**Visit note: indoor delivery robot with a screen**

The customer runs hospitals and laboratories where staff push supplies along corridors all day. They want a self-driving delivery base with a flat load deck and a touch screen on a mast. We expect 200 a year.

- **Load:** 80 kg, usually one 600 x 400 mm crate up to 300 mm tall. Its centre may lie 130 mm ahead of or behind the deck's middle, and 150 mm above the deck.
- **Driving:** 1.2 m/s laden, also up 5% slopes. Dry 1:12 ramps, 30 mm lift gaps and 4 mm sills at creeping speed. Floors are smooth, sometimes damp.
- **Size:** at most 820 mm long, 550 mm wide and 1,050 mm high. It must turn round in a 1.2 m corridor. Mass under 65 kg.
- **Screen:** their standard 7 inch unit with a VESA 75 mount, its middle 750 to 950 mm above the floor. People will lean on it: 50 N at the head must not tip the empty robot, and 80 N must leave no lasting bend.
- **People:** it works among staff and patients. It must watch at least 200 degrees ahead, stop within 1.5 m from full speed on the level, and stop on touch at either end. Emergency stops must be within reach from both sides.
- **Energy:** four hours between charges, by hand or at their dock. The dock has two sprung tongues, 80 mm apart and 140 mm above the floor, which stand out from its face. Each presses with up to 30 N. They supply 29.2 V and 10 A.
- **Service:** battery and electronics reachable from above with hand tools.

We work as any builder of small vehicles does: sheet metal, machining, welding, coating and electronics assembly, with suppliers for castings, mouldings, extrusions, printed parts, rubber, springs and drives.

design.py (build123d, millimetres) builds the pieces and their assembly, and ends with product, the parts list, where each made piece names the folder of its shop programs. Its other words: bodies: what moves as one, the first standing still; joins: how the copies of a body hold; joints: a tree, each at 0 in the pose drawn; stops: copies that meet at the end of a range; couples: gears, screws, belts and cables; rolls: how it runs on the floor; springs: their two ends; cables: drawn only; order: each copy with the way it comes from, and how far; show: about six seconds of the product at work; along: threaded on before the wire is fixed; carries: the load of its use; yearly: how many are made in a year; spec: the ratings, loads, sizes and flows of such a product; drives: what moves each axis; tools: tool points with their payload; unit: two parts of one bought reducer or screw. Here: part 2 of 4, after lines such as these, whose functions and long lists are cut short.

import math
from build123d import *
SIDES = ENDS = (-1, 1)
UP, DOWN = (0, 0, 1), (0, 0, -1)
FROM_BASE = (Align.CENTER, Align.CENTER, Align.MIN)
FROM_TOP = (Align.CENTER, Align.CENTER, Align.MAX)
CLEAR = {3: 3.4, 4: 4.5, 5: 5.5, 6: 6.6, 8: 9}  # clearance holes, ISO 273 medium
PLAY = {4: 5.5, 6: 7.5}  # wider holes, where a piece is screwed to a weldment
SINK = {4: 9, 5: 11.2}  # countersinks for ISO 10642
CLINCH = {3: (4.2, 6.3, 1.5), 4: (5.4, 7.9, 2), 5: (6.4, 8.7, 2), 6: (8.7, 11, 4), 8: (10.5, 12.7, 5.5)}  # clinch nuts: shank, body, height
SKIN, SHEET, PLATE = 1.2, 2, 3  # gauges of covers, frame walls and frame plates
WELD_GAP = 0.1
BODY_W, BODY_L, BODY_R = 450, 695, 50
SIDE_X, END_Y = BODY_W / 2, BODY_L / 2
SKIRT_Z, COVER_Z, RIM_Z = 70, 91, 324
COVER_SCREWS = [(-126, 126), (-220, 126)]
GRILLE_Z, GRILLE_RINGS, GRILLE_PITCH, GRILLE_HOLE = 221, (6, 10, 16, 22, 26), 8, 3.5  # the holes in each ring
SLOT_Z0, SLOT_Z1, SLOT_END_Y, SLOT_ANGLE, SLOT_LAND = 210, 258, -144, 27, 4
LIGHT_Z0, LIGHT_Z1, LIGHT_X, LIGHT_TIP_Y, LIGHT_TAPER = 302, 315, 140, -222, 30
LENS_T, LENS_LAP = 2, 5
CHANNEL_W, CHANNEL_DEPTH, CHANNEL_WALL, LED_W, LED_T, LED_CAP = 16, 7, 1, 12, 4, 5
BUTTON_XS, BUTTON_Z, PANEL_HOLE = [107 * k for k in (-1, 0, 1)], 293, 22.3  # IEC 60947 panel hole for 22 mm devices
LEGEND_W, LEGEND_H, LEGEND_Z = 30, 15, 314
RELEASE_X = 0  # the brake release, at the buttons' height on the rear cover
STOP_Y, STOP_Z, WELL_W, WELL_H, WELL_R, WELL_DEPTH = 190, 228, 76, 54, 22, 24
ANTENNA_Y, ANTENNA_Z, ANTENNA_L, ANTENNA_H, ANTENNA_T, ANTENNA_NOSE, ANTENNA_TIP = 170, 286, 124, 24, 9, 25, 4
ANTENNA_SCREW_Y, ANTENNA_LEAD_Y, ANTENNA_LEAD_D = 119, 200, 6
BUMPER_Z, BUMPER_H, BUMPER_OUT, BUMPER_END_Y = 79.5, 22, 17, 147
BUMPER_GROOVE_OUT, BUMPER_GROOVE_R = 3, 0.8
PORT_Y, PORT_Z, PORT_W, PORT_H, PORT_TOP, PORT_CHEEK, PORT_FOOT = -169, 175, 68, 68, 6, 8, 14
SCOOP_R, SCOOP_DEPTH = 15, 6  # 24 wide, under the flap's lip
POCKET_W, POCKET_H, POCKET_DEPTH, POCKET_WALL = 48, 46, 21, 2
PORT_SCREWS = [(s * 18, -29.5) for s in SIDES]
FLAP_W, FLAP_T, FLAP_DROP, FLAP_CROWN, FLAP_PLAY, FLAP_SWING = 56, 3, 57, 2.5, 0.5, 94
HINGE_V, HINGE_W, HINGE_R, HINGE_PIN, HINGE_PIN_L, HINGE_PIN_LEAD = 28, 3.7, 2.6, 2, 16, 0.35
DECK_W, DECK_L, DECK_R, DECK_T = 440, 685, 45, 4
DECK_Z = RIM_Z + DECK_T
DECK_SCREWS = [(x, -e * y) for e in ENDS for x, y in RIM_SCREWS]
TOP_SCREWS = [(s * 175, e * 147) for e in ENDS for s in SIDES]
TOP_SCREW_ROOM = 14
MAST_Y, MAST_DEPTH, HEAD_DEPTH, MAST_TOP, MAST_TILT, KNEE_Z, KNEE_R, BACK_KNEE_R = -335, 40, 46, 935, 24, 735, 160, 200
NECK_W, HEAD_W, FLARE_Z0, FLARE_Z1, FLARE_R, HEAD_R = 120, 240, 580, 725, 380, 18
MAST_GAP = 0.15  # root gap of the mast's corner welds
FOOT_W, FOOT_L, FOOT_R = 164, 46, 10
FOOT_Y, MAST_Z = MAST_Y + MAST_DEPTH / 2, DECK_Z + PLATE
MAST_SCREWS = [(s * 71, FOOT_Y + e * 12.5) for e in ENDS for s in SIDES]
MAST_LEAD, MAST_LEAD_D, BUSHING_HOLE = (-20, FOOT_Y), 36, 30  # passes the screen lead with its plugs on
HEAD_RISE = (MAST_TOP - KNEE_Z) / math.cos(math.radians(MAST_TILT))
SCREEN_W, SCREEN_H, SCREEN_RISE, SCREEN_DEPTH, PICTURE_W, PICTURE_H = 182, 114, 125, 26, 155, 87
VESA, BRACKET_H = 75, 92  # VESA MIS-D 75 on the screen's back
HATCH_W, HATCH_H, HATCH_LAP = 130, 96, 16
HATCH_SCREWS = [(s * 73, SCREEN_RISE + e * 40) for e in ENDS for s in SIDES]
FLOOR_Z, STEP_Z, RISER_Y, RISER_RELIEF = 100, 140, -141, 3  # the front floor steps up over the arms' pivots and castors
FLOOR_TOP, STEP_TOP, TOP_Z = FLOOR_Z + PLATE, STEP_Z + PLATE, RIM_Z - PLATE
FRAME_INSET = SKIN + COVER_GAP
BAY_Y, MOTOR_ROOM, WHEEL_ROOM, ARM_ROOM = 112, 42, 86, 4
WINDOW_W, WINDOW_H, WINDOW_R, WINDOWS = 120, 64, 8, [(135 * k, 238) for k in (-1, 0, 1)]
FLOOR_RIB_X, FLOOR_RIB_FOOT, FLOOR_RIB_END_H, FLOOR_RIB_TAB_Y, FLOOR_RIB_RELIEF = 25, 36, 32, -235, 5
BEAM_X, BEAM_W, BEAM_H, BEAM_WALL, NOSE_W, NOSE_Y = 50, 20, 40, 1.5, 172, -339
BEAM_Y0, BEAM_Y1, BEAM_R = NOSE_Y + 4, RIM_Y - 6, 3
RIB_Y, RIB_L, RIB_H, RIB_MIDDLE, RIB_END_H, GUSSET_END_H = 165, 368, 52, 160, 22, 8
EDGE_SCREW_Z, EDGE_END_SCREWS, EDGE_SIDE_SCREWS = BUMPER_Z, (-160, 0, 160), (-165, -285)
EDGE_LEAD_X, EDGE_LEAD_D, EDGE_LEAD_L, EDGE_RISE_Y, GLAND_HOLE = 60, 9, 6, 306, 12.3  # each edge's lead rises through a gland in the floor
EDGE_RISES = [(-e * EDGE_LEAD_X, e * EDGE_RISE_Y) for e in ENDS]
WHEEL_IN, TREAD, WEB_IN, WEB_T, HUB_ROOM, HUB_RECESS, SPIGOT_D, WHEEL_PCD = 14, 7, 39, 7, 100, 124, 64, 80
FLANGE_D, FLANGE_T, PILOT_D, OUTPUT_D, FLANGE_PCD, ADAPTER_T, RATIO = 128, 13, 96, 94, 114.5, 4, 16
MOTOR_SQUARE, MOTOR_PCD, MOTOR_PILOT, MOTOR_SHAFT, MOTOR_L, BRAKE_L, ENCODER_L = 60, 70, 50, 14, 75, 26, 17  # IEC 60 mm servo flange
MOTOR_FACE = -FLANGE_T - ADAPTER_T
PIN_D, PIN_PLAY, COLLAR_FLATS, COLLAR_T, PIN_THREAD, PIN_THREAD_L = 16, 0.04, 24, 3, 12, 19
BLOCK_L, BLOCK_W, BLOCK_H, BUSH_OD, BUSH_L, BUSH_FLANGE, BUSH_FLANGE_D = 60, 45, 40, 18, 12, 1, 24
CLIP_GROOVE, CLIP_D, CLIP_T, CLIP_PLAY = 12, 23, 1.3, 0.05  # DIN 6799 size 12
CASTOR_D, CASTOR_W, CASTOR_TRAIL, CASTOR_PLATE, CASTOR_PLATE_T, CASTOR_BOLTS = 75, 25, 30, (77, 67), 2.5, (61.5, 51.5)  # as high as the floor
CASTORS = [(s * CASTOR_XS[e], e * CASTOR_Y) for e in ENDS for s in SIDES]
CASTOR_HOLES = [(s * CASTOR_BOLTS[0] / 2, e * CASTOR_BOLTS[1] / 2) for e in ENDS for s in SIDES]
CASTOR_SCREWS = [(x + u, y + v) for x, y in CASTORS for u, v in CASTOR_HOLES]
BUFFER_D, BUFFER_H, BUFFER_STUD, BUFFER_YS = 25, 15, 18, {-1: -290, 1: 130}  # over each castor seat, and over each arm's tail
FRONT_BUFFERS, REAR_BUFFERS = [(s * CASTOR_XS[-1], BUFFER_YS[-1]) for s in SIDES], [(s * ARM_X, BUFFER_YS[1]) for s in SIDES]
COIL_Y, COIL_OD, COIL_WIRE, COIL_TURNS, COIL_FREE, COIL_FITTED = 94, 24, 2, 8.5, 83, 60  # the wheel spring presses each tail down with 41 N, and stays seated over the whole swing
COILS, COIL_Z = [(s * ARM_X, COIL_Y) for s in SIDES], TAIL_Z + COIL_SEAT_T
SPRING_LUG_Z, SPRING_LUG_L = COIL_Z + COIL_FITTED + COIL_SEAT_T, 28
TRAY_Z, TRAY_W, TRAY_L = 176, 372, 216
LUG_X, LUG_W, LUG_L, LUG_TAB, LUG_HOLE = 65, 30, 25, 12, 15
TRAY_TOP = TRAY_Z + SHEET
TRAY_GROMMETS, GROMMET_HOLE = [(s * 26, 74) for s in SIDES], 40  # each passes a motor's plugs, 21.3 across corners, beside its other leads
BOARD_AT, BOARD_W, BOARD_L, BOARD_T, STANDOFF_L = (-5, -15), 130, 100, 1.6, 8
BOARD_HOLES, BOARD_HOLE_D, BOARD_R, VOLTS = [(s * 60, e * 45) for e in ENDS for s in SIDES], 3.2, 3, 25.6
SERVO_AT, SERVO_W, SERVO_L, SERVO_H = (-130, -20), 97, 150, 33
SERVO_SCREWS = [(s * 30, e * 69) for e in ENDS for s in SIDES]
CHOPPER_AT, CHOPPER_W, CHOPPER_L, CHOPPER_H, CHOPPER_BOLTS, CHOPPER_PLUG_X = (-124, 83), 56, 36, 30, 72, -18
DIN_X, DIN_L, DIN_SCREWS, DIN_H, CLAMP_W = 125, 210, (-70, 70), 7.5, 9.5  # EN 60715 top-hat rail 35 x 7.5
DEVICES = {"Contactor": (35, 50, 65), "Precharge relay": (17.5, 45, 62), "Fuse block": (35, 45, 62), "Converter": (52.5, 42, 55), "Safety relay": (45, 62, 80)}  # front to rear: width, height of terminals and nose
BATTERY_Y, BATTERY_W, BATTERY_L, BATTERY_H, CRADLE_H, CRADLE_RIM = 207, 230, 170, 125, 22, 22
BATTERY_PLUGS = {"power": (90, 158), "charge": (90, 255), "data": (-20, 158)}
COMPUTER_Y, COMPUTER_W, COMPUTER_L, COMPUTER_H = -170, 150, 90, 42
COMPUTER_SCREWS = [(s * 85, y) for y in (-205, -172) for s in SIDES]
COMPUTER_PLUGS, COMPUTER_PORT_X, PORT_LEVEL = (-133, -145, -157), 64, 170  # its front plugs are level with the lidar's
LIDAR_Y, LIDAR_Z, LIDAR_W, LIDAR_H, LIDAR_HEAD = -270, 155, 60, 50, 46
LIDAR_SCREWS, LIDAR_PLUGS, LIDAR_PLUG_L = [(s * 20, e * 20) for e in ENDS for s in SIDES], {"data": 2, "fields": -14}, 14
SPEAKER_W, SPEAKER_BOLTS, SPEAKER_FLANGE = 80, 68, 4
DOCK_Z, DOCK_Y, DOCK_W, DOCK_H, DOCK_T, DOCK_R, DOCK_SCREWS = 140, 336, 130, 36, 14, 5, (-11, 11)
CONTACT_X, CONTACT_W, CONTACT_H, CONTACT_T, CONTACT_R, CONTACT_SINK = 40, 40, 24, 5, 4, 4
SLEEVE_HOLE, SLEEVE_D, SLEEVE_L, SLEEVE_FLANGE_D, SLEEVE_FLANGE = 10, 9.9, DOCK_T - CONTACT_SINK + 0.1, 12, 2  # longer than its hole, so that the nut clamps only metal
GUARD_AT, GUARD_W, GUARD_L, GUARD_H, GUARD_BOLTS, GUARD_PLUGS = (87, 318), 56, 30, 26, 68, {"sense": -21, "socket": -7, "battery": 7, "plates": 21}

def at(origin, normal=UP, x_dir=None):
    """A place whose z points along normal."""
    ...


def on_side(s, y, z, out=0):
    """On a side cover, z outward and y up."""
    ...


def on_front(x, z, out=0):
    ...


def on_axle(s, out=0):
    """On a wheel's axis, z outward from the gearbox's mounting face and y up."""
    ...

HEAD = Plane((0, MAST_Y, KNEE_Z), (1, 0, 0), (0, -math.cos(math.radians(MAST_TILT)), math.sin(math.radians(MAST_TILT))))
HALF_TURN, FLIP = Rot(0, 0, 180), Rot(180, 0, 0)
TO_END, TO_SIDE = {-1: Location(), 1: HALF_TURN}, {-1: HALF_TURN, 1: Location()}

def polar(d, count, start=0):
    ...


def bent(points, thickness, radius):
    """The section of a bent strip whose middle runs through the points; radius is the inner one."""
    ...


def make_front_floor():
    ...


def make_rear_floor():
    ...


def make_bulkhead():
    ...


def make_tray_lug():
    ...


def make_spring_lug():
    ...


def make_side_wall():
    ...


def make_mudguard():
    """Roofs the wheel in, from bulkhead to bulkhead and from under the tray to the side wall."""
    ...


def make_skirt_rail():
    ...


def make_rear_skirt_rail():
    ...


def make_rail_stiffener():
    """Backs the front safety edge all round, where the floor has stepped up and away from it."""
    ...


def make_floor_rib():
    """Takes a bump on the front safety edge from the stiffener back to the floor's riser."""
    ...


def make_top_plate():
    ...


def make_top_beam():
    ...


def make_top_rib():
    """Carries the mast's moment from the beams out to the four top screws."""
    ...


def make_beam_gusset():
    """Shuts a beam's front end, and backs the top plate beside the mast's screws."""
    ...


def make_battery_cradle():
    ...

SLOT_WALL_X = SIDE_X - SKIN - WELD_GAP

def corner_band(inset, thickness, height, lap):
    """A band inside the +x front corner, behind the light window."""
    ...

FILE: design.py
def make_deck():
    with BuildPart() as deck:
        with BuildSketch(Plane.XY.offset(RIM_Z)):
            RectangleRounded(DECK_W, DECK_L, DECK_R)
            for spots, d in ((TOP_SCREWS, TOP_SCREW_ROOM), (MAST_SCREWS, CLEAR[6]), ([MAST_LEAD], MAST_LEAD_D)):
                with Locations(spots):
                    Circle(d / 2, mode=Mode.SUBTRACT)
        extrude(amount=DECK_T)
        with Locations([(x, y, DECK_Z) for x, y in DECK_SCREWS]):
            CounterSinkHole(CLEAR[4] / 2, SINK[4] / 2, counter_sink_angle=90)
    return deck.part


def port_face(v):
    """How far the flap's sloping face stands off the cover at height v."""
    return (PORT_TOP + PORT_FOOT) / 2 - v * (PORT_FOOT - PORT_TOP) / PORT_H


def make_port_bezel():
    low, high = HINGE_V - FLAP_DROP - FLAP_PLAY, HINGE_V + HINGE_R + 0.8
    with BuildPart() as bezel:
        with BuildSketch(Plane.YZ):
            Polygon((-PORT_H / 2, 0), (PORT_H / 2, 0), (PORT_H / 2, PORT_CHEEK), (-PORT_H / 2, PORT_FOOT), align=None)
        extrude(amount=PORT_W / 2, both=True)
        fillet(bezel.edges().filter_by(Axis.Z), 3)
        with BuildSketch():
            RectangleRounded(POCKET_W + 2 * POCKET_WALL, POCKET_H + 2 * POCKET_WALL, 4)
        extrude(amount=-POCKET_DEPTH - POCKET_WALL)
        with BuildSketch(Plane.XY.offset(-POCKET_DEPTH)):
            RectangleRounded(POCKET_W, POCKET_H, 2)
        extrude(amount=POCKET_DEPTH + PORT_FOOT, mode=Mode.SUBTRACT)
        with BuildSketch(Plane.YZ):  # the flap's bed and the room for its knuckle, between two cheeks
            knuckle = HINGE_V - HINGE_R - 0.4
            Polygon((low, port_face(low) - FLAP_T), (knuckle, port_face(knuckle) - FLAP_T), (knuckle, 0), (high, 0), (high, port_face(high)), (PORT_H / 2, PORT_TOP), (PORT_H / 2, PORT_FOOT), (low, PORT_FOOT), align=None)
        extrude(amount=FLAP_W / 2 + FLAP_PLAY, both=True, mode=Mode.SUBTRACT)
        with BuildSketch(Plane.XZ.offset(PORT_H / 2)):  # lets a fingertip under the flap's lip
            with Locations((0, PORT_FOOT - SCOOP_DEPTH + SCOOP_R)):
                Circle(SCOOP_R)
        extrude(amount=-(PORT_H - POCKET_H) / 2, mode=Mode.SUBTRACT)
        with Locations((0, 0, -POCKET_DEPTH)):
            Hole(PANEL_HOLE / 2, POCKET_WALL)
            Box(3.4, PANEL_HOLE / 2 + 1.9, POCKET_WALL, align=(Align.CENTER, Align.MIN, Align.MAX), mode=Mode.SUBTRACT)  # IEC 60947 notch, which clocks the switch
        with Locations(at((0, HINGE_V, HINGE_W), (1, 0, 0))):
            Hole(HINGE_PIN / 2 + 0.15)  # the pins are glued in
        with Locations([at((u, v, 0), DOWN) for u, v in PORT_SCREWS]):
            Hole(1.15, 9)
    return bezel.part


def make_port_flap():
    """Hangs from its top edge, and shuts by its own weight."""
    low = HINGE_V - FLAP_DROP
    lip, brow = ((v, port_face(v)) for v in (low + 3, HINGE_V - 3))
    with BuildPart() as flap:
        with BuildSketch(Plane.YZ):
            with BuildLine():
                Polyline(lip, (low, port_face(low) + 1), (low, port_face(low) - FLAP_T), (HINGE_V, port_face(HINGE_V) - FLAP_T), (HINGE_V, port_face(HINGE_V)), brow)
                SagittaArc(lip, brow, FLAP_CROWN)
            make_face()
            with Locations((HINGE_V, HINGE_W)):
                Circle(HINGE_R)
        extrude(amount=FLAP_W / 2, both=True)
        with Locations([at((s * FLAP_W / 2, HINGE_V, HINGE_W), (s, 0, 0)) for s in SIDES]):
            Hole(HINGE_PIN / 2 + 0.25, HINGE_PIN_L - (PORT_W - FLAP_W) / 2 + 1)
    return flap.part


# ---------------------------------------------------------------- Mast

def mast_line(neck, head, radius):
    """A face of the mast seen from the side, from its depths in the neck and in the head."""
    tilt = math.radians(MAST_TILT)
    knee = (MAST_Y + neck, KNEE_Z - (head - neck * math.cos(tilt)) / math.sin(tilt))
    with BuildLine(mode=Mode.PRIVATE) as line:
        FilletPolyline((knee[0], MAST_Z), knee, (knee[0] + 2 * HEAD_RISE * math.sin(tilt), knee[1] + 2 * HEAD_RISE * math.cos(tilt)), radius=radius)
    return line.line


def front_line(inset):
    return mast_line(inset, inset, KNEE_R - inset)


def back_line(inset):
    return mast_line(MAST_DEPTH - inset, HEAD_DEPTH - inset, BACK_KNEE_R + inset)


def mast_body(inset):
    """The flared outline, run through from front to back, with the head's top rounded square to its face."""
    with BuildPart() as body:
        with BuildSketch(Plane.XZ):
            with BuildLine():
                FilletPolyline((NECK_W / 2, 0), (NECK_W / 2, FLARE_Z0), (HEAD_W / 2, FLARE_Z1), (HEAD_W / 2, 2 * MAST_TOP), radius=FLARE_R)
                Polyline((HEAD_W / 2, 2 * MAST_TOP), (-HEAD_W, 2 * MAST_TOP), (-HEAD_W, 0), (NECK_W / 2, 0))
            make_face()
            if inset:
                offset(amount=-inset)
            mirror(about=Plane.YZ, mode=Mode.INTERSECT)
        extrude(amount=BODY_L)
        with BuildSketch(HEAD):
            with Locations((0, HEAD_RISE - inset)):
                RectangleRounded(HEAD_W - 2 * inset, MAST_TOP, HEAD_R - inset, align=(Align.CENTER, Align.MAX))
        extrude(amount=-BODY_L / 2, both=True, mode=Mode.INTERSECT)
    return body.part


def mast_slice(*lines):
    with BuildPart() as sheet:
        with BuildSketch(Plane.YZ):
            with BuildLine():
                add(lines)
                for end in (0, -1):
                    Line(*(line.vertices().sort_by(Axis.Y)[end] for line in lines))
            make_face()
        extrude(amount=HEAD_W, both=True)
        add(mast_body(0), mode=Mode.INTERSECT)
    return sheet.part


def make_mast_front():
    with BuildPart() as front:
        add(mast_slice(front_line(0), front_line(SKIN)))
        with BuildSketch(HEAD):
            with Locations((0, SCREEN_RISE)):
                RectangleRounded(SCREEN_W + 1.2, SCREEN_H + 1.2, 4.6)
        extrude(amount=-SKIN, mode=Mode.SUBTRACT)
    return front.part


def make_mast_back():
    with BuildPart() as back:
        add(mast_slice(back_line(SKIN), back_line(0)))
        with BuildSketch(HEAD.offset(-HEAD_DEPTH)):  # hatch to the screen's screws and plug
            with Locations((0, SCREEN_RISE)):
                RectangleRounded(HATCH_W, HATCH_H, 6)
            with Locations(HATCH_SCREWS):
                Circle(CLINCH[3][0] / 2)
        extrude(amount=SKIN, mode=Mode.SUBTRACT)
    return back.part


def make_mast_strip():
    """One strip runs up one side, over the top and down the other. It is thicker than the skins, since it takes the pull of the foot's screws."""
    with BuildPart() as strip:
        add(mast_slice(front_line(SKIN + MAST_GAP), back_line(SKIN + MAST_GAP)))
        add(mast_body(SHEET), mode=Mode.SUBTRACT)
    return strip.part


def make_mast_foot():
    with BuildPart() as foot:
        with BuildSketch(Plane.XY.offset(DECK_Z)):
            with Locations((0, FOOT_Y)):
                RectangleRounded(FOOT_W, FOOT_L, FOOT_R)
            for spots, d in ((MAST_SCREWS, CLEAR[6]), ([MAST_LEAD], BUSHING_HOLE)):
                with Locations(spots):
                    Circle(d / 2, mode=Mode.SUBTRACT)
        extrude(amount=PLATE)
    return foot.part


def make_screen_bracket():
    with BuildPart() as bracket:
        with BuildSketch():
            Rectangle(HEAD_W - 2 * SHEET - 2 * WELD_GAP, BRACKET_H)
            with GridLocations(VESA, VESA, 2, 2):
                Circle(PLAY[4] / 2, mode=Mode.SUBTRACT)
            with GridLocations(156, 0, 2, 1):
                RectangleRounded(56, 56, 8, mode=Mode.SUBTRACT)
        extrude(amount=-SHEET)
    return bracket.part


def make_mast_hatch():
    with BuildPart() as hatch:
        with BuildSketch():
            with Locations((0, SCREEN_RISE)):
                RectangleRounded(HATCH_W + 2 * HATCH_LAP, HATCH_H + HATCH_LAP, 6)
            with Locations(HATCH_SCREWS):
                Circle(CLEAR[3] / 2, mode=Mode.SUBTRACT)
        extrude(amount=-SKIN)
    return hatch.part


# ---------------------------------------------------------------- Bought units

def turned(*profile):
    with BuildPart() as part:
        with BuildSketch(Plane.XZ):
            Polygon(*profile, align=None)
        revolve(axis=Axis.Z)
    return part.part


def ring(outer, inner, z0, z1):
    return turned((inner / 2, z0), (outer / 2, z0), (outer / 2, z1), (inner / 2, z1))


def ball_bearing(bore, outer, width):
    a, b, side = bore / 2, outer / 2, (outer - bore) / 8
    return turned((a, 0), (a + side, 0), (a + side, 0.5), (b - side, 0.5), (b - side, 0), (b, 0), (b, width), (b - side, width), (b - side, width - 0.5), (a + side, width - 0.5), (a + side, width), (a, width))


GEARBOX_BEARINGS, GEARBOX_SEAL_AT, GEARBOX_NOSE = (2, 13), 24, 28  # two 6812


def make_gearbox_housing():
    with BuildPart() as housing:
        add(turned((15, -FLANGE_T), (FLANGE_D / 2, -FLANGE_T), (FLANGE_D / 2, 0), (PILOT_D / 2 - 0.02, 0), (PILOT_D / 2 - 0.02, 12), (45, 14), (45, GEARBOX_NOSE), (39, GEARBOX_NOSE), (39, 2), (35, 2), (35, -2), (30, -2), (30, -8), (15, -8)))
        with BuildSketch(Plane.XY.offset(-FLANGE_T)):
            RectangleRounded(MOTOR_SQUARE + 4, MOTOR_SQUARE + 4, 5)
            Circle(MOTOR_PILOT / 2, mode=Mode.SUBTRACT)
        extrude(amount=-ADAPTER_T)
        with PolarLocations(FLANGE_PCD / 2, 4):
            Hole(3.25)
        with Locations([at((x, y, MOTOR_FACE), DOWN) for x, y in polar(MOTOR_PCD, 4, 45)]):
            Hole(2.5, 11)
    return housing.part


def make_gearbox_output():
    spigot = SPIGOT_D / 2 - 0.02
    with BuildPart() as output:
        add(turned((11, 0), (32, 0), (32, 2), (29.98, 2), (29.98, 23), (32, 23), (32, GEARBOX_NOSE + 1), (OUTPUT_D / 2, GEARBOX_NOSE + 1), (OUTPUT_D / 2, WEB_IN - 1), (OUTPUT_D / 2 - 1, WEB_IN), (spigot, WEB_IN), (spigot, WEB_IN + 9), (spigot - 1, WEB_IN + 10), (0, WEB_IN + 10), (0, 26), (11, 26)))
        with PolarLocations(WHEEL_PCD / 2, 6):
            Hole(2.5)
    return output.part


def make_gearbox_sun():
    with BuildPart() as sun:
        add(turned((MOTOR_SHAFT / 2, -12), (12, -12), (12, -2), (10.5, -2), (10.5, 25), (0, 25), (0, 14), (MOTOR_SHAFT / 2, 14)))
        with Locations((0, MOTOR_SHAFT / 2, -12)):
            Box(5, 4.4, 26, align=FROM_BASE, mode=Mode.SUBTRACT)
    return sun.part


def make_gearbox_bearing():
    return ball_bearing(60, 78, 10)


def make_gearbox_seal():
    return turned((32.4, 0), (34, 0), (34, 2.5), (37.5, 2.5), (37.5, 0), (39.15, 0), (39.15, 4), (32.4, 4), (31.4, 1.5))  # the lip is drawn as moulded


MOTOR_GLANDS = {"power": 62, "brake": MOTOR_L + BRAKE_L / 2, "encoder": MOTOR_L + BRAKE_L + ENCODER_L / 2}  # behind the motor's face
GLAND_TOP, ENCODER_GLAND_Y = MOTOR_SQUARE / 2 + 12, 8  # the encoder has a gland for each of its two outputs


def motor_section(start, length, gland, offsets=(0,)):
    """A length of the motor's frame, with its corners relieved for the flange screws."""
    with BuildPart() as section:
        with BuildSketch(Plane.XY.offset(-start)) as outline:
            Rectangle(MOTOR_SQUARE, MOTOR_SQUARE)
            with GridLocations(MOTOR_SQUARE, MOTOR_SQUARE, 2, 2):
                RectangleRounded(21, 21, 4, mode=Mode.SUBTRACT)
        extrude(amount=-length)
        with Locations([at((x, MOTOR_SQUARE / 2, -MOTOR_GLANDS[gland]), (0, 1, 0)) for x in offsets]):
            Cylinder(6.5, GLAND_TOP - MOTOR_SQUARE / 2, align=FROM_BASE)
    return section.part


def make_motor_case():
    with BuildPart() as case:
        with BuildSketch():
            RectangleRounded(MOTOR_SQUARE, MOTOR_SQUARE, 4)
            with PolarLocations(MOTOR_PCD / 2, 4, 45):
                Circle(CLEAR[5] / 2, mode=Mode.SUBTRACT)
        extrude(amount=-7.5)
        add(motor_section(7.5, MOTOR_L - 7.5, "power"))
        Cylinder(MOTOR_PILOT / 2 - 0.02, 3, align=FROM_BASE)
        add(turned((0, 3), (8, 3), (8, -3), (17.5, -3), (17.5, -14), (25, -14), (25, -64), (13, -64), (13, -72), (6, -72), (6, -MOTOR_L), (0, -MOTOR_L)), mode=Mode.SUBTRACT)
    return case.part


def make_motor_stator():
    with BuildPart() as stator:
        add(ring(50, 29, -58, -22))
        add(ring(46, 32, -63, -17))  # end windings
    return stator.part


def make_motor_rotor():
    shaft, tail = MOTOR_SHAFT / 2, -MOTOR_L - BRAKE_L - 10
    with BuildPart() as rotor:
        add(turned((0, 30), (shaft - 0.5, 30), (shaft, 29.5), (shaft, -3), (7.48, -3), (7.48, -14), (9, -14), (9, -22), (14, -22), (14, -58), (6.5, -58), (6.5, -64), (4.98, -64), (4.98, -72), (4, -72), (4, tail), (0, tail)))
        with Locations((0, shaft, 8)):
            Box(5, 4, 20, align=FROM_BASE)  # key
    return rotor.part


def make_motor_front_bearing():  # 6202
    return ball_bearing(15, 35, 11)


def make_motor_rear_bearing():  # 6000
    return ball_bearing(10, 26, 8)


def make_motor_brake():
    with BuildPart() as brake:
        add(motor_section(MOTOR_L, BRAKE_L, "brake"))
        Hole(4.2)
    return brake.part


def make_motor_encoder():
    with BuildPart() as encoder:
        add(motor_section(MOTOR_L + BRAKE_L, ENCODER_L, "encoder", [e * ENCODER_GLAND_Y for e in ENDS]))
        with Locations((0, 0, -MOTOR_L - BRAKE_L)):
            Hole(4.5, 11)
    return encoder.part


def make_pivot_bush():
    return turned((PIN_D / 2, BUSH_FLANGE), (BUSH_FLANGE_D / 2, BUSH_FLANGE), (BUSH_FLANGE_D / 2, 0), (BUSH_OD / 2, 0), (BUSH_OD / 2, BUSH_FLANGE - BUSH_L + 0.6), (BUSH_OD / 2 - 0.2, BUSH_FLANGE - BUSH_L), (PIN_D / 2, BUSH_FLANGE - BUSH_L))


def make_castor_plate():
    t = CASTOR_PLATE_T
    with BuildPart() as plate:
        with BuildSketch():
            RectangleRounded(*CASTOR_PLATE, 6)
            with Locations(CASTOR_HOLES):
                Circle(4.1, mode=Mode.SUBTRACT)
        extrude(amount=-t)
        add(turned((0, -t), (18, -t), (23, -6.9), (5, -6.9), (5, -14.2), (7.4, -14.2), (4.8, -16.6), (0, -16.6)))  # upper race and king pin
    return plate.part


CASTOR_AXLE = at((0, CASTOR_TRAIL, CASTOR_D / 2 - FLOOR_Z), (1, 0, 0))


def make_castor_fork():
    leg, crown, axle = 17.25, -11.5, CASTOR_D / 2 - FLOOR_Z
    with BuildPart() as fork:
        with BuildSketch(Plane.XZ):
            add(bent([(-leg, -FLOOR_Z), (-leg, crown - CASTOR_PLATE_T / 2), (leg, crown - CASTOR_PLATE_T / 2), (leg, -FLOOR_Z)], CASTOR_PLATE_T, 4))
        extrude(amount=CASTOR_D, both=True)
        with BuildSketch(Plane.YZ):
            Polygon((-25, crown), (-25, -21), (CASTOR_TRAIL - 6, axle - 8), (CASTOR_TRAIL + 9.8, axle), (25, crown), align=None)
            with Locations((CASTOR_TRAIL, axle)):
                Circle(10.4)
        extrude(amount=CASTOR_D, both=True, mode=Mode.INTERSECT)
        add(turned((5.1, crown), (25, crown), (23, -7), (5.1, -7)))  # lower race
        with Locations((0, 0, -5)):
            Hole(5.1, 10)
        with Locations(CASTOR_AXLE):
            Cylinder(4, 44)
            with Locations((0, 0, 20.5), (0, 0, -20.5)):
                Cylinder(6.5, 4)
    return fork.part


def make_castor_wheel():
    r, w = CASTOR_D / 2, CASTOR_W / 2
    return turned((4.1, -15.8), (9, -15.8), (9, -5), (25, -5), (28, -w), (r - 4, -w), (r, 4 - w), (r, w - 4), (r - 4, w), (28, w), (25, 5), (9, 5), (9, 15.8), (4.1, 15.8))


def make_buffer_stud():
    return turned((0, -2), (BUFFER_D / 2 - 1, -2), (BUFFER_D / 2 - 1, 0), (3, 0), (3, BUFFER_STUD), (0, BUFFER_STUD))


def make_buffer_rubber():
    r = BUFFER_D / 2
    return turned((0, -BUFFER_H), (r - 3.5, -BUFFER_H), (r - 1.7, 1.5 - BUFFER_H), (r, 0), (r - 1, 0), (r - 1, -2), (0, -2))


CARRIER_T, CARRIER_H, CARRIER_LIP = 4, 16, 0.7


def along_rail(section):
    """Sweeps a section, x outward from the skirt rail, round the front."""
    x, y = SIDE_X - FRAME_INSET, END_Y - FRAME_INSET
    with BuildPart() as strip:
        with BuildLine(Plane.XY.offset(BUMPER_Z)):
            FilletPolyline((-x, -BUMPER_END_Y), (-x, -y), (x, -y), (x, -BUMPER_END_Y), radius=BODY_R - FRAME_INSET)
        with BuildSketch(Plane((-x, -BUMPER_END_Y, BUMPER_Z), (-1, 0, 0), (0, 1, 0))):
            add(section)
        sweep()
    return strip.part


EDGE_HOLES = [on_front(x, EDGE_SCREW_Z, -FRAME_INSET) for x in EDGE_END_SCREWS] + [on_side(s, y, EDGE_SCREW_Z, -FRAME_INSET) for s in SIDES for y in EDGE_SIDE_SCREWS]


def carrier_section():
    with BuildSketch(mode=Mode.PRIVATE) as section:
        Polygon((0, 0), (CARRIER_T, 0), (CARRIER_T, CARRIER_H / 2), (CARRIER_T - 2, CARRIER_H / 2 + CARRIER_LIP), (CARRIER_T - 2, CARRIER_H / 2), (0, CARRIER_H / 2), align=None)
        mirror(about=Plane.XZ)
    return section.sketch


def make_edge_carrier():
    with BuildPart() as carrier:
        add(along_rail(carrier_section()))
        with Locations([hole * Pos(0, 0, CARRIER_T) for hole in EDGE_HOLES]):
            Hole(CLEAR[4] / 2, CARRIER_T)
        with Locations(on_front(EDGE_LEAD_X, EDGE_SCREW_Z, -FRAME_INSET)):
            Cylinder(EDGE_LEAD_D / 2 - 0.5, EDGE_LEAD_L, align=FROM_TOP)  # moulded lead-out, which guards the cable in the rail
    return carrier.part


def make_safety_edge():
    out = BUMPER_OUT + FRAME_INSET
    with BuildSketch() as section:
        SlotOverall(2 * out, BUMPER_H)
        SlotOverall(2 * out - 7, CARRIER_H - 3, mode=Mode.SUBTRACT)  # switch chamber
        with Locations([(FRAME_INSET + BUMPER_GROOVE_OUT, e * BUMPER_H / 2) for e in ENDS]):
            Circle(BUMPER_GROOVE_R, mode=Mode.SUBTRACT)
        add(carrier_section(), mode=Mode.SUBTRACT)
        split(bisect_by=Plane.YZ)
    return along_rail(section.sketch)


def make_led_channel():
    """A hat section, open toward the lens, with its brims on the lens's margins."""
    inset = SKIN + LENS_T
    with BuildPart() as channel:
        add(corner_band(inset, CHANNEL_WALL, LIGHT_Z1 - LIGHT_Z0 + 2 * LENS_LAP, LENS_LAP))
        add(corner_band(inset, CHANNEL_DEPTH, CHANNEL_W, LENS_LAP))
        add(corner_band(inset, CHANNEL_DEPTH - CHANNEL_WALL, CHANNEL_W - 2 * CHANNEL_WALL, LENS_LAP), mode=Mode.SUBTRACT)
    return channel.part


LED_INSET = SKIN + LENS_T + CHANNEL_DEPTH - CHANNEL_WALL - LED_T


def make_led_strip():
    """Its taped back lies on the channel's floor, and it shines outward. Its end caps stand out of the channel."""
    return corner_band(LED_INSET, LED_T, LED_W, LENS_LAP + LED_CAP)


def make_button_body():
    with BuildPart() as body:
        add(turned((0, -30), (10, -30), (10, -16), (11, -16), (11, 0), (12.5, 0), (12.5, 1.4), (11.7, 2.2), (9.7, 2.2), (9.7, 0), (7.6, 0), (7.6, -3.4), (0, -3.4)))
        with Locations((0, 0, -30)):
            Box(15, 13, 8, align=FROM_TOP)  # keyed plug
    return body.part


def make_button_ring():
    return ring(19.4, 15.2, 0, 2.2)


def make_release_body():
    with BuildPart() as body:
        add([make_button_body(), make_button_ring()])
    return body.part


def make_button_cap():
    return turned((0, -0.4), (7.5, -0.4), (7.5, 2.2), (7.2, 2.5), (0, 2.5))


def make_legend_plate():
    with BuildPart() as legend:
        with BuildSketch():
            RectangleRounded(LEGEND_W, LEGEND_H, 1)
        extrude(amount=0.3)
    return legend.part


def make_panel_nut():
    with BuildPart() as nut:
        with BuildSketch():
            RegularPolygon(12.5, 6, major_radius=False)
            Circle(11, mode=Mode.SUBTRACT)
        extrude(amount=3)
    return nut.part


STOP_DEEP, STOP_TRAVEL, STOP_BLOCK_PITCH, STOP_RING_D = 47, 5, 10, 28


def make_stop_body():
    return turned((0, -13), (11, -13), (11, 0), (14.75, 0), (14.75, 7), (9.1, 7), (9.1, 1), (0, 1))


def make_stop_head():
    with BuildPart() as head:
        add(turned((0, 1 + STOP_TRAVEL), (9, 1 + STOP_TRAVEL), (9, 7 + STOP_TRAVEL), (14.5, 7 + STOP_TRAVEL), (14.5, 23), (20, 25), (20, 32), (0, 33)))
        fillet(head.edges().filter_by(GeomType.CIRCLE).sort_by(Axis.Z)[-1], 2.5)
        with Locations((0, 0, 32.6)):
            Torus(STOP_RING_D / 2, 0.7, mode=Mode.SUBTRACT)  # moulded ring in its face
    return head.part


def make_stop_contacts():
    with BuildPart() as contacts:
        with Locations((0, 0, -13)):
            Box(29.5, 29.5, 6, align=FROM_TOP)
            with GridLocations(STOP_BLOCK_PITCH, 0, 3, 1):
                Box(9.7, 38, STOP_DEEP - 13, align=FROM_TOP)
    return contacts.part

def make_charge_socket():
    with BuildPart() as socket:
        add(turned((0, -24), (9, -24), (9, -12), (11, -12), (11, 0), (13.5, 0), (13.5, 3), (10, 3), (10, 11), (8.5, 11), (8.5, 0), (0, 0)))
        with PolarLocations(4.5, 3, 90):  # plus, minus and the pilot, which the charger's plug ties to minus
            Cylinder(1.5, 8, align=FROM_BASE)
    return socket.part


SWITCH_REACH = 14  # handle's length from the axis to its pointer end
SWITCH_BEZEL = 30  # bezel diameter
SWITCH_RIM = 9  # bezel height above the panel
SWITCH_FACE = 23  # diameter of the turning part in the bezel
SWITCH_TALL = 25  # highest point above the panel
SWITCH_DRAWN = 45
SWITCH_PANEL = 2  # panel thickness that the nut is drawn for
SWITCH_BODY = 44  # side of the contact body
SWITCH_POLES = 20  # between its two terminals
SWITCH_DEPTH = 60  # depth behind the panel's front, without wires


def make_switch_head():
    with BuildPart() as head:
        with Locations((0, 0, SWITCH_RIM / 2)):
            Cylinder(SWITCH_BEZEL / 2, SWITCH_RIM)
        chamfer(head.edges().group_by(Axis.Z)[-1], 1.5)
        with Locations((0, 0, -8)):
            Cylinder(11, 16)  # M22 barrel through the panel
        with Locations((0, 11.5, -0.4 * SWITCH_PANEL)):
            Box(3, 2.4, 0.8 * SWITCH_PANEL)  # lug that sits in the hole's notch
        with Locations((0, 0, SWITCH_RIM / 2 + 1)):
            Cylinder(SWITCH_FACE / 2 + 0.15, SWITCH_RIM - 2, mode=Mode.SUBTRACT)  # pocket for the turning part
        with Locations((0, 0, -9)):
            Cylinder(8, 14, mode=Mode.SUBTRACT)
    return head.part


def make_switch_nut():
    with BuildPart() as nut:
        with Locations((0, 0, -SWITCH_PANEL - 2.5)):
            Cylinder(14.3, 5)
            Cylinder(11, 5, mode=Mode.SUBTRACT)
            with PolarLocations(14.6, 12):
                Cylinder(1.2, 5, mode=Mode.SUBTRACT)  # grips for the ring spanner
    return nut.part


def make_switch_handle():
    with BuildPart() as handle:
        with Locations((0, 0, SWITCH_RIM / 2 + 1.25)):
            Cylinder(SWITCH_FACE / 2, SWITCH_RIM - 1.5)
        with BuildSketch(Plane.XY.offset(SWITCH_RIM + 0.3)):
            with Locations((0, (SWITCH_REACH - 13) / 2)):
                RectangleRounded(8, SWITCH_REACH + 13, 3.5)
        extrude(amount=SWITCH_TALL - SWITCH_RIM - 0.3, taper=3)
        fillet(handle.edges().group_by(Axis.Z)[-1], 0.8)
        with Locations((0, SWITCH_REACH / 2 + 1, SWITCH_TALL)):
            Box(1.6, SWITCH_REACH - 5, 1, mode=Mode.SUBTRACT)  # white pointer line
    return handle.part.rotate(Axis.Z, SWITCH_DRAWN)


def make_switch_contacts():
    with BuildPart() as block:
        with BuildSketch(Plane.XY.offset(-SWITCH_DEPTH)):
            RectangleRounded(SWITCH_BODY, SWITCH_BODY, 4)
        extrude(amount=SWITCH_DEPTH - 12)
        with Locations((0, 0, -14)):
            Cylinder(11.05, 4, mode=Mode.SUBTRACT)  # latches on the barrel
        with Locations(at((0, 0, -SWITCH_DEPTH), DOWN)), GridLocations(SWITCH_POLES, 0, 2, 1):
            Hole(3, 2)  # wire entries
        with Locations(at((0, SWITCH_BODY / 2, 8 - SWITCH_DEPTH), (0, 1, 0))), GridLocations(SWITCH_POLES, 0, 2, 1):
            Hole(3.5, 4)  # terminal screws
    return block.part


def make_antenna():
    """Drawn about its middle, x along the robot with the screw toward -x."""
    with BuildPart() as antenna:
        with BuildSketch(Plane.XZ):
            end = ANTENNA_L / 2
            Polygon((-end, 0), (end, 0), (end, ANTENNA_T), (ANTENNA_NOSE - end, ANTENNA_T), (-end, ANTENNA_TIP), align=None)
        extrude(amount=ANTENNA_H / 2, both=True)
        fillet(antenna.edges().filter_by(lambda e: e.center().Z > 0.1), 3)
        with Locations((ANTENNA_SCREW_Y - ANTENNA_Y, 0, ANTENNA_T)):
            CounterBoreHole(CLEAR[3] / 2, 4, ANTENNA_T - 4)
        with Locations((ANTENNA_LEAD_Y - ANTENNA_Y, 0)):
            Cylinder(ANTENNA_LEAD_D / 2 - 0.1, 5, align=FROM_TOP)  # lead-out, which also clocks it
    return antenna.part


def make_speaker():
    with BuildPart() as speaker:
        with BuildSketch():
            RectangleRounded(SPEAKER_W, SPEAKER_W, 6)
            Circle(36, mode=Mode.SUBTRACT)
        extrude(amount=-SPEAKER_FLANGE)
        add(turned((36, -SPEAKER_FLANGE), (38, -SPEAKER_FLANGE), (22.5, -20), (22.5, -31), (0, -31), (0, -19), (20, -19)))
        with GridLocations(SPEAKER_BOLTS, SPEAKER_BOLTS, 2, 2):
            CounterBoreHole(CLEAR[3] / 2, 2.6, 1)
        with Locations((0, 32, -10)):
            Box(12, 8, 8, align=FROM_TOP)  # plug
    return speaker.part


def make_speaker_cone():
    return turned((36, -3), (33, -1.5), (30, -3), (10, -15), (0, -12), (0, -13), (10, -16), (30, -4), (33, -2.5), (36, -4))


LIDAR_THREADS = [((x, y, 0), (x, y, 8)) for x, y in LIDAR_SCREWS]


def make_lidar():
    with BuildPart() as lidar:
        with BuildSketch():
            RectangleRounded(LIDAR_W, LIDAR_W, 5)
        extrude(amount=LIDAR_H)
        add(turned((0, LIDAR_H), (27, LIDAR_H), (27, LIDAR_H + 8), (22, LIDAR_H + LIDAR_HEAD - 6), (24, LIDAR_H + LIDAR_HEAD - 6), (24, LIDAR_H + LIDAR_HEAD), (0, LIDAR_H + LIDAR_HEAD)))
        with Locations([at((LIDAR_W / 2, y, PORT_LEVEL - LIDAR_Z), (1, 0, 0)) for y in LIDAR_PLUGS.values()]):
            Cylinder(6, LIDAR_PLUG_L, align=FROM_BASE)  # M12 plugs
        with Locations([at(mouth, DOWN) for mouth, _ in LIDAR_THREADS]):
            Hole(2, 8)
    return lidar.part


def make_screen():
    with BuildPart() as screen:
        with BuildSketch():
            RectangleRounded(SCREEN_W, SCREEN_H, 4)
        extrude(amount=-3)
        with BuildSketch(Plane.XY.offset(-3)):
            RectangleRounded(SCREEN_W - 10, SCREEN_H - 18, 4)
        extrude(amount=3 - SCREEN_DEPTH)
        Box(PICTURE_W, PICTURE_H, 1, align=FROM_TOP, mode=Mode.SUBTRACT)
        with Locations((MAST_LEAD[0], 4 - SCREEN_H / 2, -16)):
            Box(16, 10 - 2, 9, align=(Align.CENTER, Align.MIN, Align.CENTER))  # plug
        with Locations(at((0, 0, -SCREEN_DEPTH), DOWN)), GridLocations(VESA, VESA, 2, 2):
            Hole(2, 8)
    return screen.part


def make_screen_panel():
    with BuildPart() as panel:
        Box(PICTURE_W, PICTURE_H, 1, align=FROM_TOP)
    return panel.part


PLUG_H = 10


def make_battery():
    with BuildPart() as battery:
        with BuildSketch():
            RectangleRounded(BATTERY_W, BATTERY_L, 8)
        extrude(amount=BATTERY_H)
        chamfer(battery.edges().filter_by(Axis.Z, reverse=True), 2)
        with Locations([(x, y - BATTERY_Y, BATTERY_H) for x, y in BATTERY_PLUGS.values()]):
            Box(30, 16, PLUG_H, align=FROM_BASE)
    return battery.part


def make_charge_guard():
    with BuildPart() as guard:
        with BuildSketch():
            RectangleRounded(GUARD_BOLTS + 12, GUARD_L, 3)
            with GridLocations(GUARD_BOLTS, 0, 2, 1):
                Circle(CLEAR[4] / 2, mode=Mode.SUBTRACT)
        extrude(amount=2)
        Box(GUARD_W, GUARD_L, GUARD_H, align=FROM_BASE)
        with Locations([(x, 0, GUARD_H) for x in GUARD_PLUGS.values()]):
            Box(12, 14, PLUG_H, align=FROM_BASE)
    return guard.part


RING_HOLE = 5.3  # hole in the ring
RING_B = 9.5  # ring's outer diameter
RING_T = 0.8  # ring thickness
RING_F = 7.3  # from the stud's axis to the sleeve
RING_H = 10.5  # sleeve length
RING_BARREL = 4.0  # barrel's outer diameter; its bore is BARREL - 2 T
RING_BARRELL = 4.8  # barrel length
RING_SLEEVE = 4.9  # sleeve diameter before crimping


def make_ring_terminal():
    with BuildPart() as terminal:
        with BuildSketch():
            Circle(RING_B / 2)
            with Locations((RING_F / 2 - 0.1, 0)):
                Rectangle(RING_F - 0.2, 0.85 * RING_BARREL)  # the neck, which runs into the barrel
            Circle(RING_HOLE / 2, mode=Mode.SUBTRACT)
        extrude(amount=RING_T)
        with BuildSketch(Plane.YZ.offset(RING_F - 0.8)):
            with Locations((0, RING_BARREL / 2)):
                Circle(RING_BARREL / 2)
                Circle(RING_BARREL / 2 - RING_T, mode=Mode.SUBTRACT)
        extrude(amount=RING_BARRELL)
    return terminal.part


def make_ring_sleeve():
    with BuildPart() as sleeve:
        with BuildSketch(Plane.YZ.offset(RING_F)):
            with Locations((0, RING_BARREL / 2)):
                Circle(RING_SLEEVE / 2)
                Circle(RING_BARREL / 2 + 0.03, mode=Mode.SUBTRACT)
        extrude(amount=RING_H)
        fillet(sleeve.edges().filter_by(GeomType.CIRCLE).group_by(Axis.X)[-1].sort_by(SortBy.RADIUS)[-1], 0.2)
    return sleeve.part


def make_computer():
    with BuildPart() as computer:
        Box(COMPUTER_W, COMPUTER_L, COMPUTER_H, align=FROM_BASE)
        with Locations((0, 0, COMPUTER_H)), GridLocations(9, 0, 15, 1):
            Box(5, COMPUTER_L, 7, align=FROM_TOP, mode=Mode.SUBTRACT)  # cooling fins
        with BuildSketch():
            with Locations((0, -18.5)):
                RectangleRounded(COMPUTER_W + 36, 50, 3)
            with Locations([(x, y - COMPUTER_Y) for x, y in COMPUTER_SCREWS]):
                Circle(CLEAR[4] / 2, mode=Mode.SUBTRACT)
        extrude(amount=2)
        with Locations([(s * (COMPUTER_W / 2 + 6), y - COMPUTER_Y, 14) for s in SIDES for y in COMPUTER_PLUGS]):
            Box(12, 9, 16, align=FROM_BASE)  # angled plugs
        with Locations([(s * COMPUTER_PORT_X, -COMPUTER_L / 2 - 6, PORT_LEVEL - STEP_TOP) for s in SIDES]):
            Box(16, 12, 12)
    return computer.part


SERVO_PLUGS = {"supply": (36, -45), "bus": (36, -15), "torque off": (36, 15), "right power": (-34, 50), "right encoder": (-14, 50), "left power": (34, 50), "left encoder": (14, 50), "chopper": (0, 32)}


def make_servo_drive():
    with BuildPart() as drive:
        with BuildSketch():
            RectangleRounded(SERVO_W, SERVO_L, 3)
            with Locations(SERVO_SCREWS):
                Circle(CLEAR[4] / 2, mode=Mode.SUBTRACT)
        extrude(amount=3)
        Box(SERVO_W, SERVO_L - 26, SERVO_H, align=FROM_BASE)
        with Locations((-10, -16, SERVO_H)), GridLocations(8, 0, 8, 1):
            Box(4, 76, 4, align=FROM_TOP, mode=Mode.SUBTRACT)
        with Locations([(x, y, SERVO_H) for x, y in SERVO_PLUGS.values()]):
            Box(16, 14, PLUG_H, align=FROM_BASE)
    return drive.part


def make_brake_chopper():
    with BuildPart() as chopper:
        with BuildSketch():
            RectangleRounded(CHOPPER_BOLTS + 12, CHOPPER_L, 3)
            with GridLocations(CHOPPER_BOLTS, 0, 2, 1):
                Circle(CLEAR[4] / 2, mode=Mode.SUBTRACT)
        extrude(amount=2)
        Box(CHOPPER_W, CHOPPER_L, CHOPPER_H, align=FROM_BASE)
        with Locations((10, 0, CHOPPER_H)), GridLocations(8, 0, 4, 1):
            Box(4, CHOPPER_L, 6, align=FROM_TOP, mode=Mode.SUBTRACT)  # cooling fins
        with Locations((CHOPPER_PLUG_X, 0, CHOPPER_H)):
            Box(16, 14, PLUG_H, align=FROM_BASE)
    return chopper.part


def make_device_rail():
    with BuildPart() as rail:
        with BuildSketch(Plane.XZ):
            Polygon((-13.5, 0), (13.5, 0), (13.5, DIN_H - 1), (17.5, DIN_H - 1), (17.5, DIN_H), (12.5, DIN_H), (12.5, 1), (-12.5, 1), (-12.5, DIN_H), (-17.5, DIN_H), (-17.5, DIN_H - 1), (-13.5, DIN_H - 1), align=None)
        extrude(amount=DIN_L / 2, both=True)
        with Locations([(0, y) for y in DIN_SCREWS]):
            Hole(CLEAR[4] / 2)
    return rail.part


TERMINAL_X, DEVICE_REACH = 34, 45
SPEED_PLUGS = {"right": (-13, 40), "left": (-13, 20)}  # in the safety relay's inner face: along the rail, and above it


def rail_foot(reach, shoulder, nose):
    """The section of a housing that snaps onto the rail."""
    with BuildSketch(mode=Mode.PRIVATE) as section:
        Polygon((0, 0), (17.55, 0), (17.55, -1.05), (17, -1.05), (17, -1.6), (18.5, -4), (reach, -4), (reach, shoulder), (reach / 2, shoulder), (reach / 2, nose), (0, nose), align=None)
        mirror(about=Plane.YZ)
    return section.sketch


def rail_device(name):
    """It has a row of terminals on each shoulder."""
    width, shoulder, nose = DEVICES[name]
    with BuildPart() as device:
        with BuildSketch(Plane.XZ):
            add(rail_foot(DEVICE_REACH, shoulder, nose))
        extrude(amount=width / 2, both=True)
        count = 4 if width > 30 else 2
        with Locations([at((s * DEVICE_REACH, 0, shoulder - 7), (s, 0, 0)) for s in SIDES]), GridLocations(width / count, 0, count, 1):
            Hole(2.5, 3)  # terminal screws
    return device.part


def make_end_clamp():
    with BuildPart() as clamp:
        with BuildSketch(Plane.XZ):
            add(rail_foot(25, 18, 28))
        extrude(amount=CLAMP_W / 2, both=True)
        with Locations((0, 0, 28)):
            Hole(2.5, 6)  # the screw that locks it on the rail
    return clamp.part


def make_contactor():
    return rail_device("Contactor")


def make_precharge_relay():
    return rail_device("Precharge relay")


def make_fuse_block():
    return rail_device("Fuse block")


def make_converter():
    return rail_device("Converter")


def make_safety_relay():
    with BuildPart() as relay:
        add(rail_device("Safety relay"))
        with Locations([at((-DEVICE_REACH, y, z), (-1, 0, 0)) for y, z in SPEED_PLUGS.values()]):
            Box(16, 14, PLUG_H, align=FROM_BASE)
    return relay.part


GROMMET_BORE, GROMMET_OD, GROMMET_F = 32, 48, 2.2


def make_tray_grommet():
    with BuildPart() as grommet:
        with Locations((0, 0, GROMMET_F / 2), (0, 0, -SHEET - GROMMET_F / 2)):
            Cylinder(GROMMET_OD / 2, GROMMET_F)
        fillet(grommet.edges(), 0.4 * GROMMET_F)
        Cylinder(GROMMET_HOLE / 2, SHEET, align=FROM_TOP)
        Hole(GROMMET_BORE / 2)
        fillet(grommet.edges().filter_by(GeomType.CIRCLE).filter_by(lambda e: abs(e.radius - GROMMET_BORE / 2) < 0.01), 0.2 * GROMMET_F)
    return grommet.part


GLAND_THREAD, GLAND_THREAD_L, GLAND_BORE, GLAND_H, GLAND_FLATS, GLAND_NUT_FLATS, GLAND_NUT_T = 12, 9, 7, 21, 15, 18, 5


def make_floor_gland():
    with BuildPart() as gland:
        with BuildSketch():
            RegularPolygon(GLAND_FLATS / 2, 6, major_radius=False)
        extrude(amount=0.6 * GLAND_H)
        Cylinder(0.48 * GLAND_FLATS, GLAND_H, align=FROM_BASE)
        fillet(gland.edges().sort_by(Axis.Z)[-1], 3)
        Cylinder(GLAND_THREAD / 2, GLAND_THREAD_L, align=FROM_TOP)
        Hole(GLAND_BORE / 2)
    return gland.part


def make_gland_nut():
    with BuildPart() as nut:
        with BuildSketch(Plane.XY.offset(-PLATE)):
            RegularPolygon(GLAND_NUT_FLATS / 2, 6, major_radius=False)
            Circle(GLAND_THREAD / 2, mode=Mode.SUBTRACT)
        extrude(amount=-GLAND_NUT_T)
    return nut.part


def make_window_trim():
    with BuildPart() as trim:
        for lap, z, thickness in ((3, 0, 1), (0, -SHEET, SHEET), (3, -SHEET - 1, 1)):
            with BuildSketch(Plane.XY.offset(z)):
                RectangleRounded(WINDOW_W + 2 * lap, WINDOW_H + 2 * lap, WINDOW_R + lap)
                RectangleRounded(WINDOW_W - 3, WINDOW_H - 3, WINDOW_R - 1.5, mode=Mode.SUBTRACT)
            extrude(amount=thickness)
    return trim.part


def make_mast_bushing():
    """Snaps into the coated foot from below; its flange lies in the deck's wider hole."""
    r, grip = BUSHING_HOLE / 2, PLATE + 0.1
    return turned((r - 1.5, -1.6), (r + 2, -1.6), (r + 2, 0), (r - 0.05, 0), (r - 0.05, grip), (r + 0.5, grip), (r - 0.5, grip + 4), (r - 1.5, grip + 4))


# ---------------------------------------------------------------- Standard fasteners

KEY = {3: 2, 4: 2.5, 5: 3, 6: 4, 8: 5}
NUTS = {3: (5.5, 2.4), 5: (8, 4.7), 12: (18, 10.8)}  # across flats, height
WASHERS = {5: (5.3, 10, 1), 6: (6.4, 12, 1.6), 12: (13, 24, 2.5), "spring": (5.1, 9.2, 1.2)}  # bore, outside, thickness; the spring washer as it lies pressed flat


def socket_screw(head, d, length, top, key):
    with BuildPart() as screw:
        add(head)
        Cylinder(d / 2, length, align=FROM_TOP)
        with BuildSketch(Plane.XY.offset(top)):
            RegularPolygon(key / 2, 6, major_radius=False)
        extrude(amount=-0.35 * d, mode=Mode.SUBTRACT)
    return screw.part


def make_button_screw(d, length):
    r, h = {3: 5.7, 4: 7.6, 5: 9.5, 6: 10.5, 8: 14}[d] / 2, 0.55 * d
    with BuildPart() as head:
        with BuildSketch(Plane.XZ):
            with BuildLine():
                Polyline((0.45 * r, h), (0, h), (0, 0), (r, 0), (r, 0.15 * h))
                RadiusArc((r, 0.15 * h), (0.45 * r, h), -1.3 * r)
            make_face()
        revolve(axis=Axis.Z)
    return socket_screw(head.part, d, length, h, KEY[d])


def make_cap_screw(d, length):
    r = {5: 8.5, 6: 10}[d] / 2
    return socket_screw(turned((0, 0), (r, 0), (r, 0.9 * d), (0.9 * r, d), (0, d)), d, length, d, d - 1)


def make_flat_screw(d, length):
    return socket_screw(turned((0, 0), (1.12 * d, 0), (0, -1.12 * d)), d, length, 0, KEY[d])


def make_tapping_screw():
    return turned((0, -9.5), (1.45, -7.2), (1.45, 0), (2.75, 0), (2.75, 1.4), (1.8, 2.4), (0, 2.4))


def make_nut(d, nylon=0):
    flats, height = NUTS[d]
    with BuildPart() as nut:
        with BuildSketch():
            RegularPolygon(flats / 2, 6, major_radius=False)
        extrude(amount=height)
        if nylon:
            Cylinder(0.46 * flats, height + nylon, align=FROM_BASE)
        Hole(d / 2)
    return nut.part


def make_washer(d):
    bore, outer, thickness = WASHERS[d]
    return ring(outer, bore, 0, thickness)


def make_clinch_nut(d):
    shank, body, height = CLINCH[d]
    return turned((d / 2, -0.9), (shank / 2, -0.9), (shank / 2, 0), (body / 2, 0), (body / 2, height), (d / 2, height))


def make_pin(d, length):
    return turned((0, 0), (0.4 * d, 0), (d / 2, 0.1 * d), (d / 2, length - 0.1 * d), (0.4 * d, length), (0, length))


def make_flap_pin():
    r = HINGE_PIN / 2
    with BuildPart() as pin:
        with Locations((0, 0, HINGE_PIN_LEAD)):
            Cylinder(r, HINGE_PIN_L - HINGE_PIN_LEAD, align=FROM_BASE)
        fillet(pin.edges().sort_by(Axis.Z)[-1], 0.08 * HINGE_PIN)
        Cone(r - HINGE_PIN_LEAD * math.tan(math.radians(15)), r, HINGE_PIN_LEAD, align=FROM_BASE)
    return pin.part


def make_weld_stud():
    return turned((0, 0), (2.25, 0), (2.25, 0.8), (1.5, 0.8), (1.5, 10), (0, 10))


def make_pivot_clip():
    with BuildPart() as clip:
        with BuildSketch():
            Circle(CLIP_D / 2)
            Circle(CLIP_GROOVE / 2, mode=Mode.SUBTRACT)
            Rectangle(0.85 * CLIP_GROOVE, CLIP_D, align=(Align.CENTER, Align.MAX), mode=Mode.SUBTRACT)
        extrude(amount=CLIP_T)
    return clip.part


# ---------------------------------------------------------------- Places

def above(spots, z, normal=UP):
    return [at((x, y, z), normal) for x, y in spots]


def both_sides(spots, out, normal=1):
    return [on_side(s, y, z, out) * (FLIP if normal < 0 else Location()) for s in SIDES for y, z in spots]


BUTTONS = [on_front(x, BUTTON_Z) for x in BUTTON_XS]
RELEASE = HALF_TURN * on_front(RELEASE_X, BUTTON_Z)
STOPS = [on_side(s, STOP_Y, STOP_Z, -WELL_DEPTH) for s in SIDES]
PORTS = [on_side(s, PORT_Y, PORT_Z) for s in SIDES]
POCKETS = [port * Pos(0, 0, -POCKET_DEPTH) for port in PORTS]
LIGHTS = [TO_END[e] * Pos(0, 0, (LIGHT_Z0 + LIGHT_Z1) / 2) * Rot(0, 90 + 90 * s * e, 0) for e in ENDS for s in SIDES]
SLOT_WALLS = [Pos(s * SLOT_WALL_X, SLOT_END_Y, (SLOT_Z0 + SLOT_Z1) / 2) * Rot(0, 0, s * SLOT_ANGLE) * Rot(-90, 0, 0) * Rot(0, 0, 90 - 90 * s) for s in SIDES]
ANTENNAS = [at((s * SIDE_X, ANTENNA_Y, ANTENNA_Z), (s, 0, 0)) for s in SIDES]
SPEAKERS = [on_side(s, 0, GRILLE_Z, -SKIN) for s in SIDES]
AXLES = [on_axle(s) for s in SIDES]
MOTORS = [on_axle(s, MOTOR_FACE) for s in SIDES]
DOCK = at((0, DOCK_Y, DOCK_Z), (0, 1, 0))
CONTACT_FACE = DOCK_T - CONTACT_SINK + CONTACT_T
SLEEVES = [DOCK * at((s * CONTACT_X, 0, DOCK_T - CONTACT_SINK - SLEEVE_L), DOWN, (0, -1, 0)) for s in SIDES]
RINGS = [sleeve * Pos(0, 0, SLEEVE_FLANGE) for sleeve in SLEEVES]
END_SCREWS = [(-e * y, z) for e in ENDS for y, z in COVER_SCREWS]
BOARD_SPOTS = [(BOARD_AT[0] + x, BOARD_AT[1] + y) for x, y in BOARD_HOLES]
SERVO_SPOTS = [(SERVO_AT[0] + x, SERVO_AT[1] + y) for x, y in SERVO_SCREWS]
DIN_SPOTS = [(DIN_X, y) for y in DIN_SCREWS]
BUFFERS = above(FRONT_BUFFERS, STEP_Z) + above(REAR_BUFFERS, FLOOR_Z)
COIL_SEATS = above(COILS, COIL_Z) + above(COILS, COIL_Z + COIL_FITTED, DOWN)
GLANDS = above(EDGE_RISES[:1], STEP_TOP) + above(EDGE_RISES[1:], FLOOR_TOP)
DEVICE_Z = TRAY_TOP + DIN_H
FRAME_NUTS = -FRAME_INSET - SHEET

if __name__ == "__main__":
    nut = {d: make_clinch_nut(d) for d in CLINCH}
    screw = {size: make_button_screw(*size) for size in ((3, 6), (3, 8), (4, 8), (4, 10), (4, 12), (5, 10), (5, 20), (6, 10), (6, 20), (8, 16))}

    def copies(piece, places):
        return [place * piece for place in places]

    assembly = Compound(children=[
        Location() * make_front_floor(),  # Front floor-1
        Location() * make_rear_floor(),  # Rear floor-1
        *copies(make_bulkhead(), TO_END.values()),  # Bulkhead
        *copies(make_side_wall(), TO_SIDE.values()),  # Side wall
        *copies(make_mudguard(), TO_SIDE.values()),  # Mudguard
        Location() * make_skirt_rail(),  # Skirt rail-1
        HALF_TURN * make_rear_skirt_rail(),  # Rear skirt rail-1
        Location() * make_rail_stiffener(),  # Rail stiffener-1
        *copies(make_floor_rib(), [Pos(s * FLOOR_RIB_X) for s in SIDES]),  # Floor rib
        *copies(make_spring_lug(), [Pos(x, BAY_Y, SPRING_LUG_Z + PLATE) * HALF_TURN for x, _ in COILS]),  # Spring lug
        *copies(make_tray_lug(), [Pos(s * LUG_X, e * BAY_Y, TRAY_Z) * TO_END[e] for e in ENDS for s in SIDES]),  # Tray lug
        *copies(make_window_trim(), [at((x, e * BAY_Y, z), (0, -e, 0)) for e in ENDS for x, z in WINDOWS]),  # Window trim
        Pos(0, BATTERY_Y, FLOOR_TOP) * make_battery_cradle(),  # Battery cradle-1
        Location() * make_top_plate(),  # Top plate-1
        *copies(make_top_beam(), [Pos(s * BEAM_X, 0, TOP_Z - BEAM_H / 2) for s in SIDES]),  # Top beam
        *copies(make_top_rib(), [Pos(0, e * RIB_Y, TOP_Z) for e in ENDS]),  # Top rib
        *copies(make_beam_gusset(), [Pos(s * BEAM_X, BEAM_Y0 - PLATE / 2, TOP_Z) * TO_SIDE[s] for s in SIDES]),  # Beam gusset
        *copies(nut[6], above(TOP_SCREWS, TOP_Z - SHEET, DOWN)),  # Ledge nut
        *copies(screw[6, 10], above(TOP_SCREWS, RIM_Z)),  # Top screw
        Location() * make_deck(),  # Deck-1
        *copies(make_flat_screw(4, 10), above(DECK_SCREWS, DECK_Z)),  # Deck screw
        *copies(nut[4], above(DECK_SCREWS, RIM_Z - SKIN, DOWN)),  # Rim nut

        *copies(make_castor_plate(), above(CASTORS, FLOOR_Z)),  # Castor plate
        *copies(make_castor_fork(), above(CASTORS, FLOOR_Z)),  # Castor fork
        *copies(make_castor_wheel(), [place * CASTOR_AXLE for place in above(CASTORS, FLOOR_Z)]),  # Castor wheel
        *copies(nut[8], above(CASTOR_SCREWS[8:], FLOOR_TOP)),  # Castor nut
        *copies(screw[8, 16], above(CASTOR_SCREWS, FLOOR_Z - CASTOR_PLATE_T, DOWN)),  # Castor screw
        *copies(make_edge_carrier(), TO_END.values()),  # Edge carrier
        *copies(make_safety_edge(), TO_END.values()),  # Safety edge
        *copies(nut[4], [TO_END[e] * hole * Pos(0, 0, -SHEET) * FLIP for e in ENDS for hole in EDGE_HOLES]),  # Edge nut
        *copies(screw[4, 10], [TO_END[e] * hole * Pos(0, 0, CARRIER_T) for e in ENDS for hole in EDGE_HOLES]),  # Edge screw
        *copies(make_floor_gland(), GLANDS),  # Floor gland
        *copies(make_gland_nut(), GLANDS),  # Gland nut
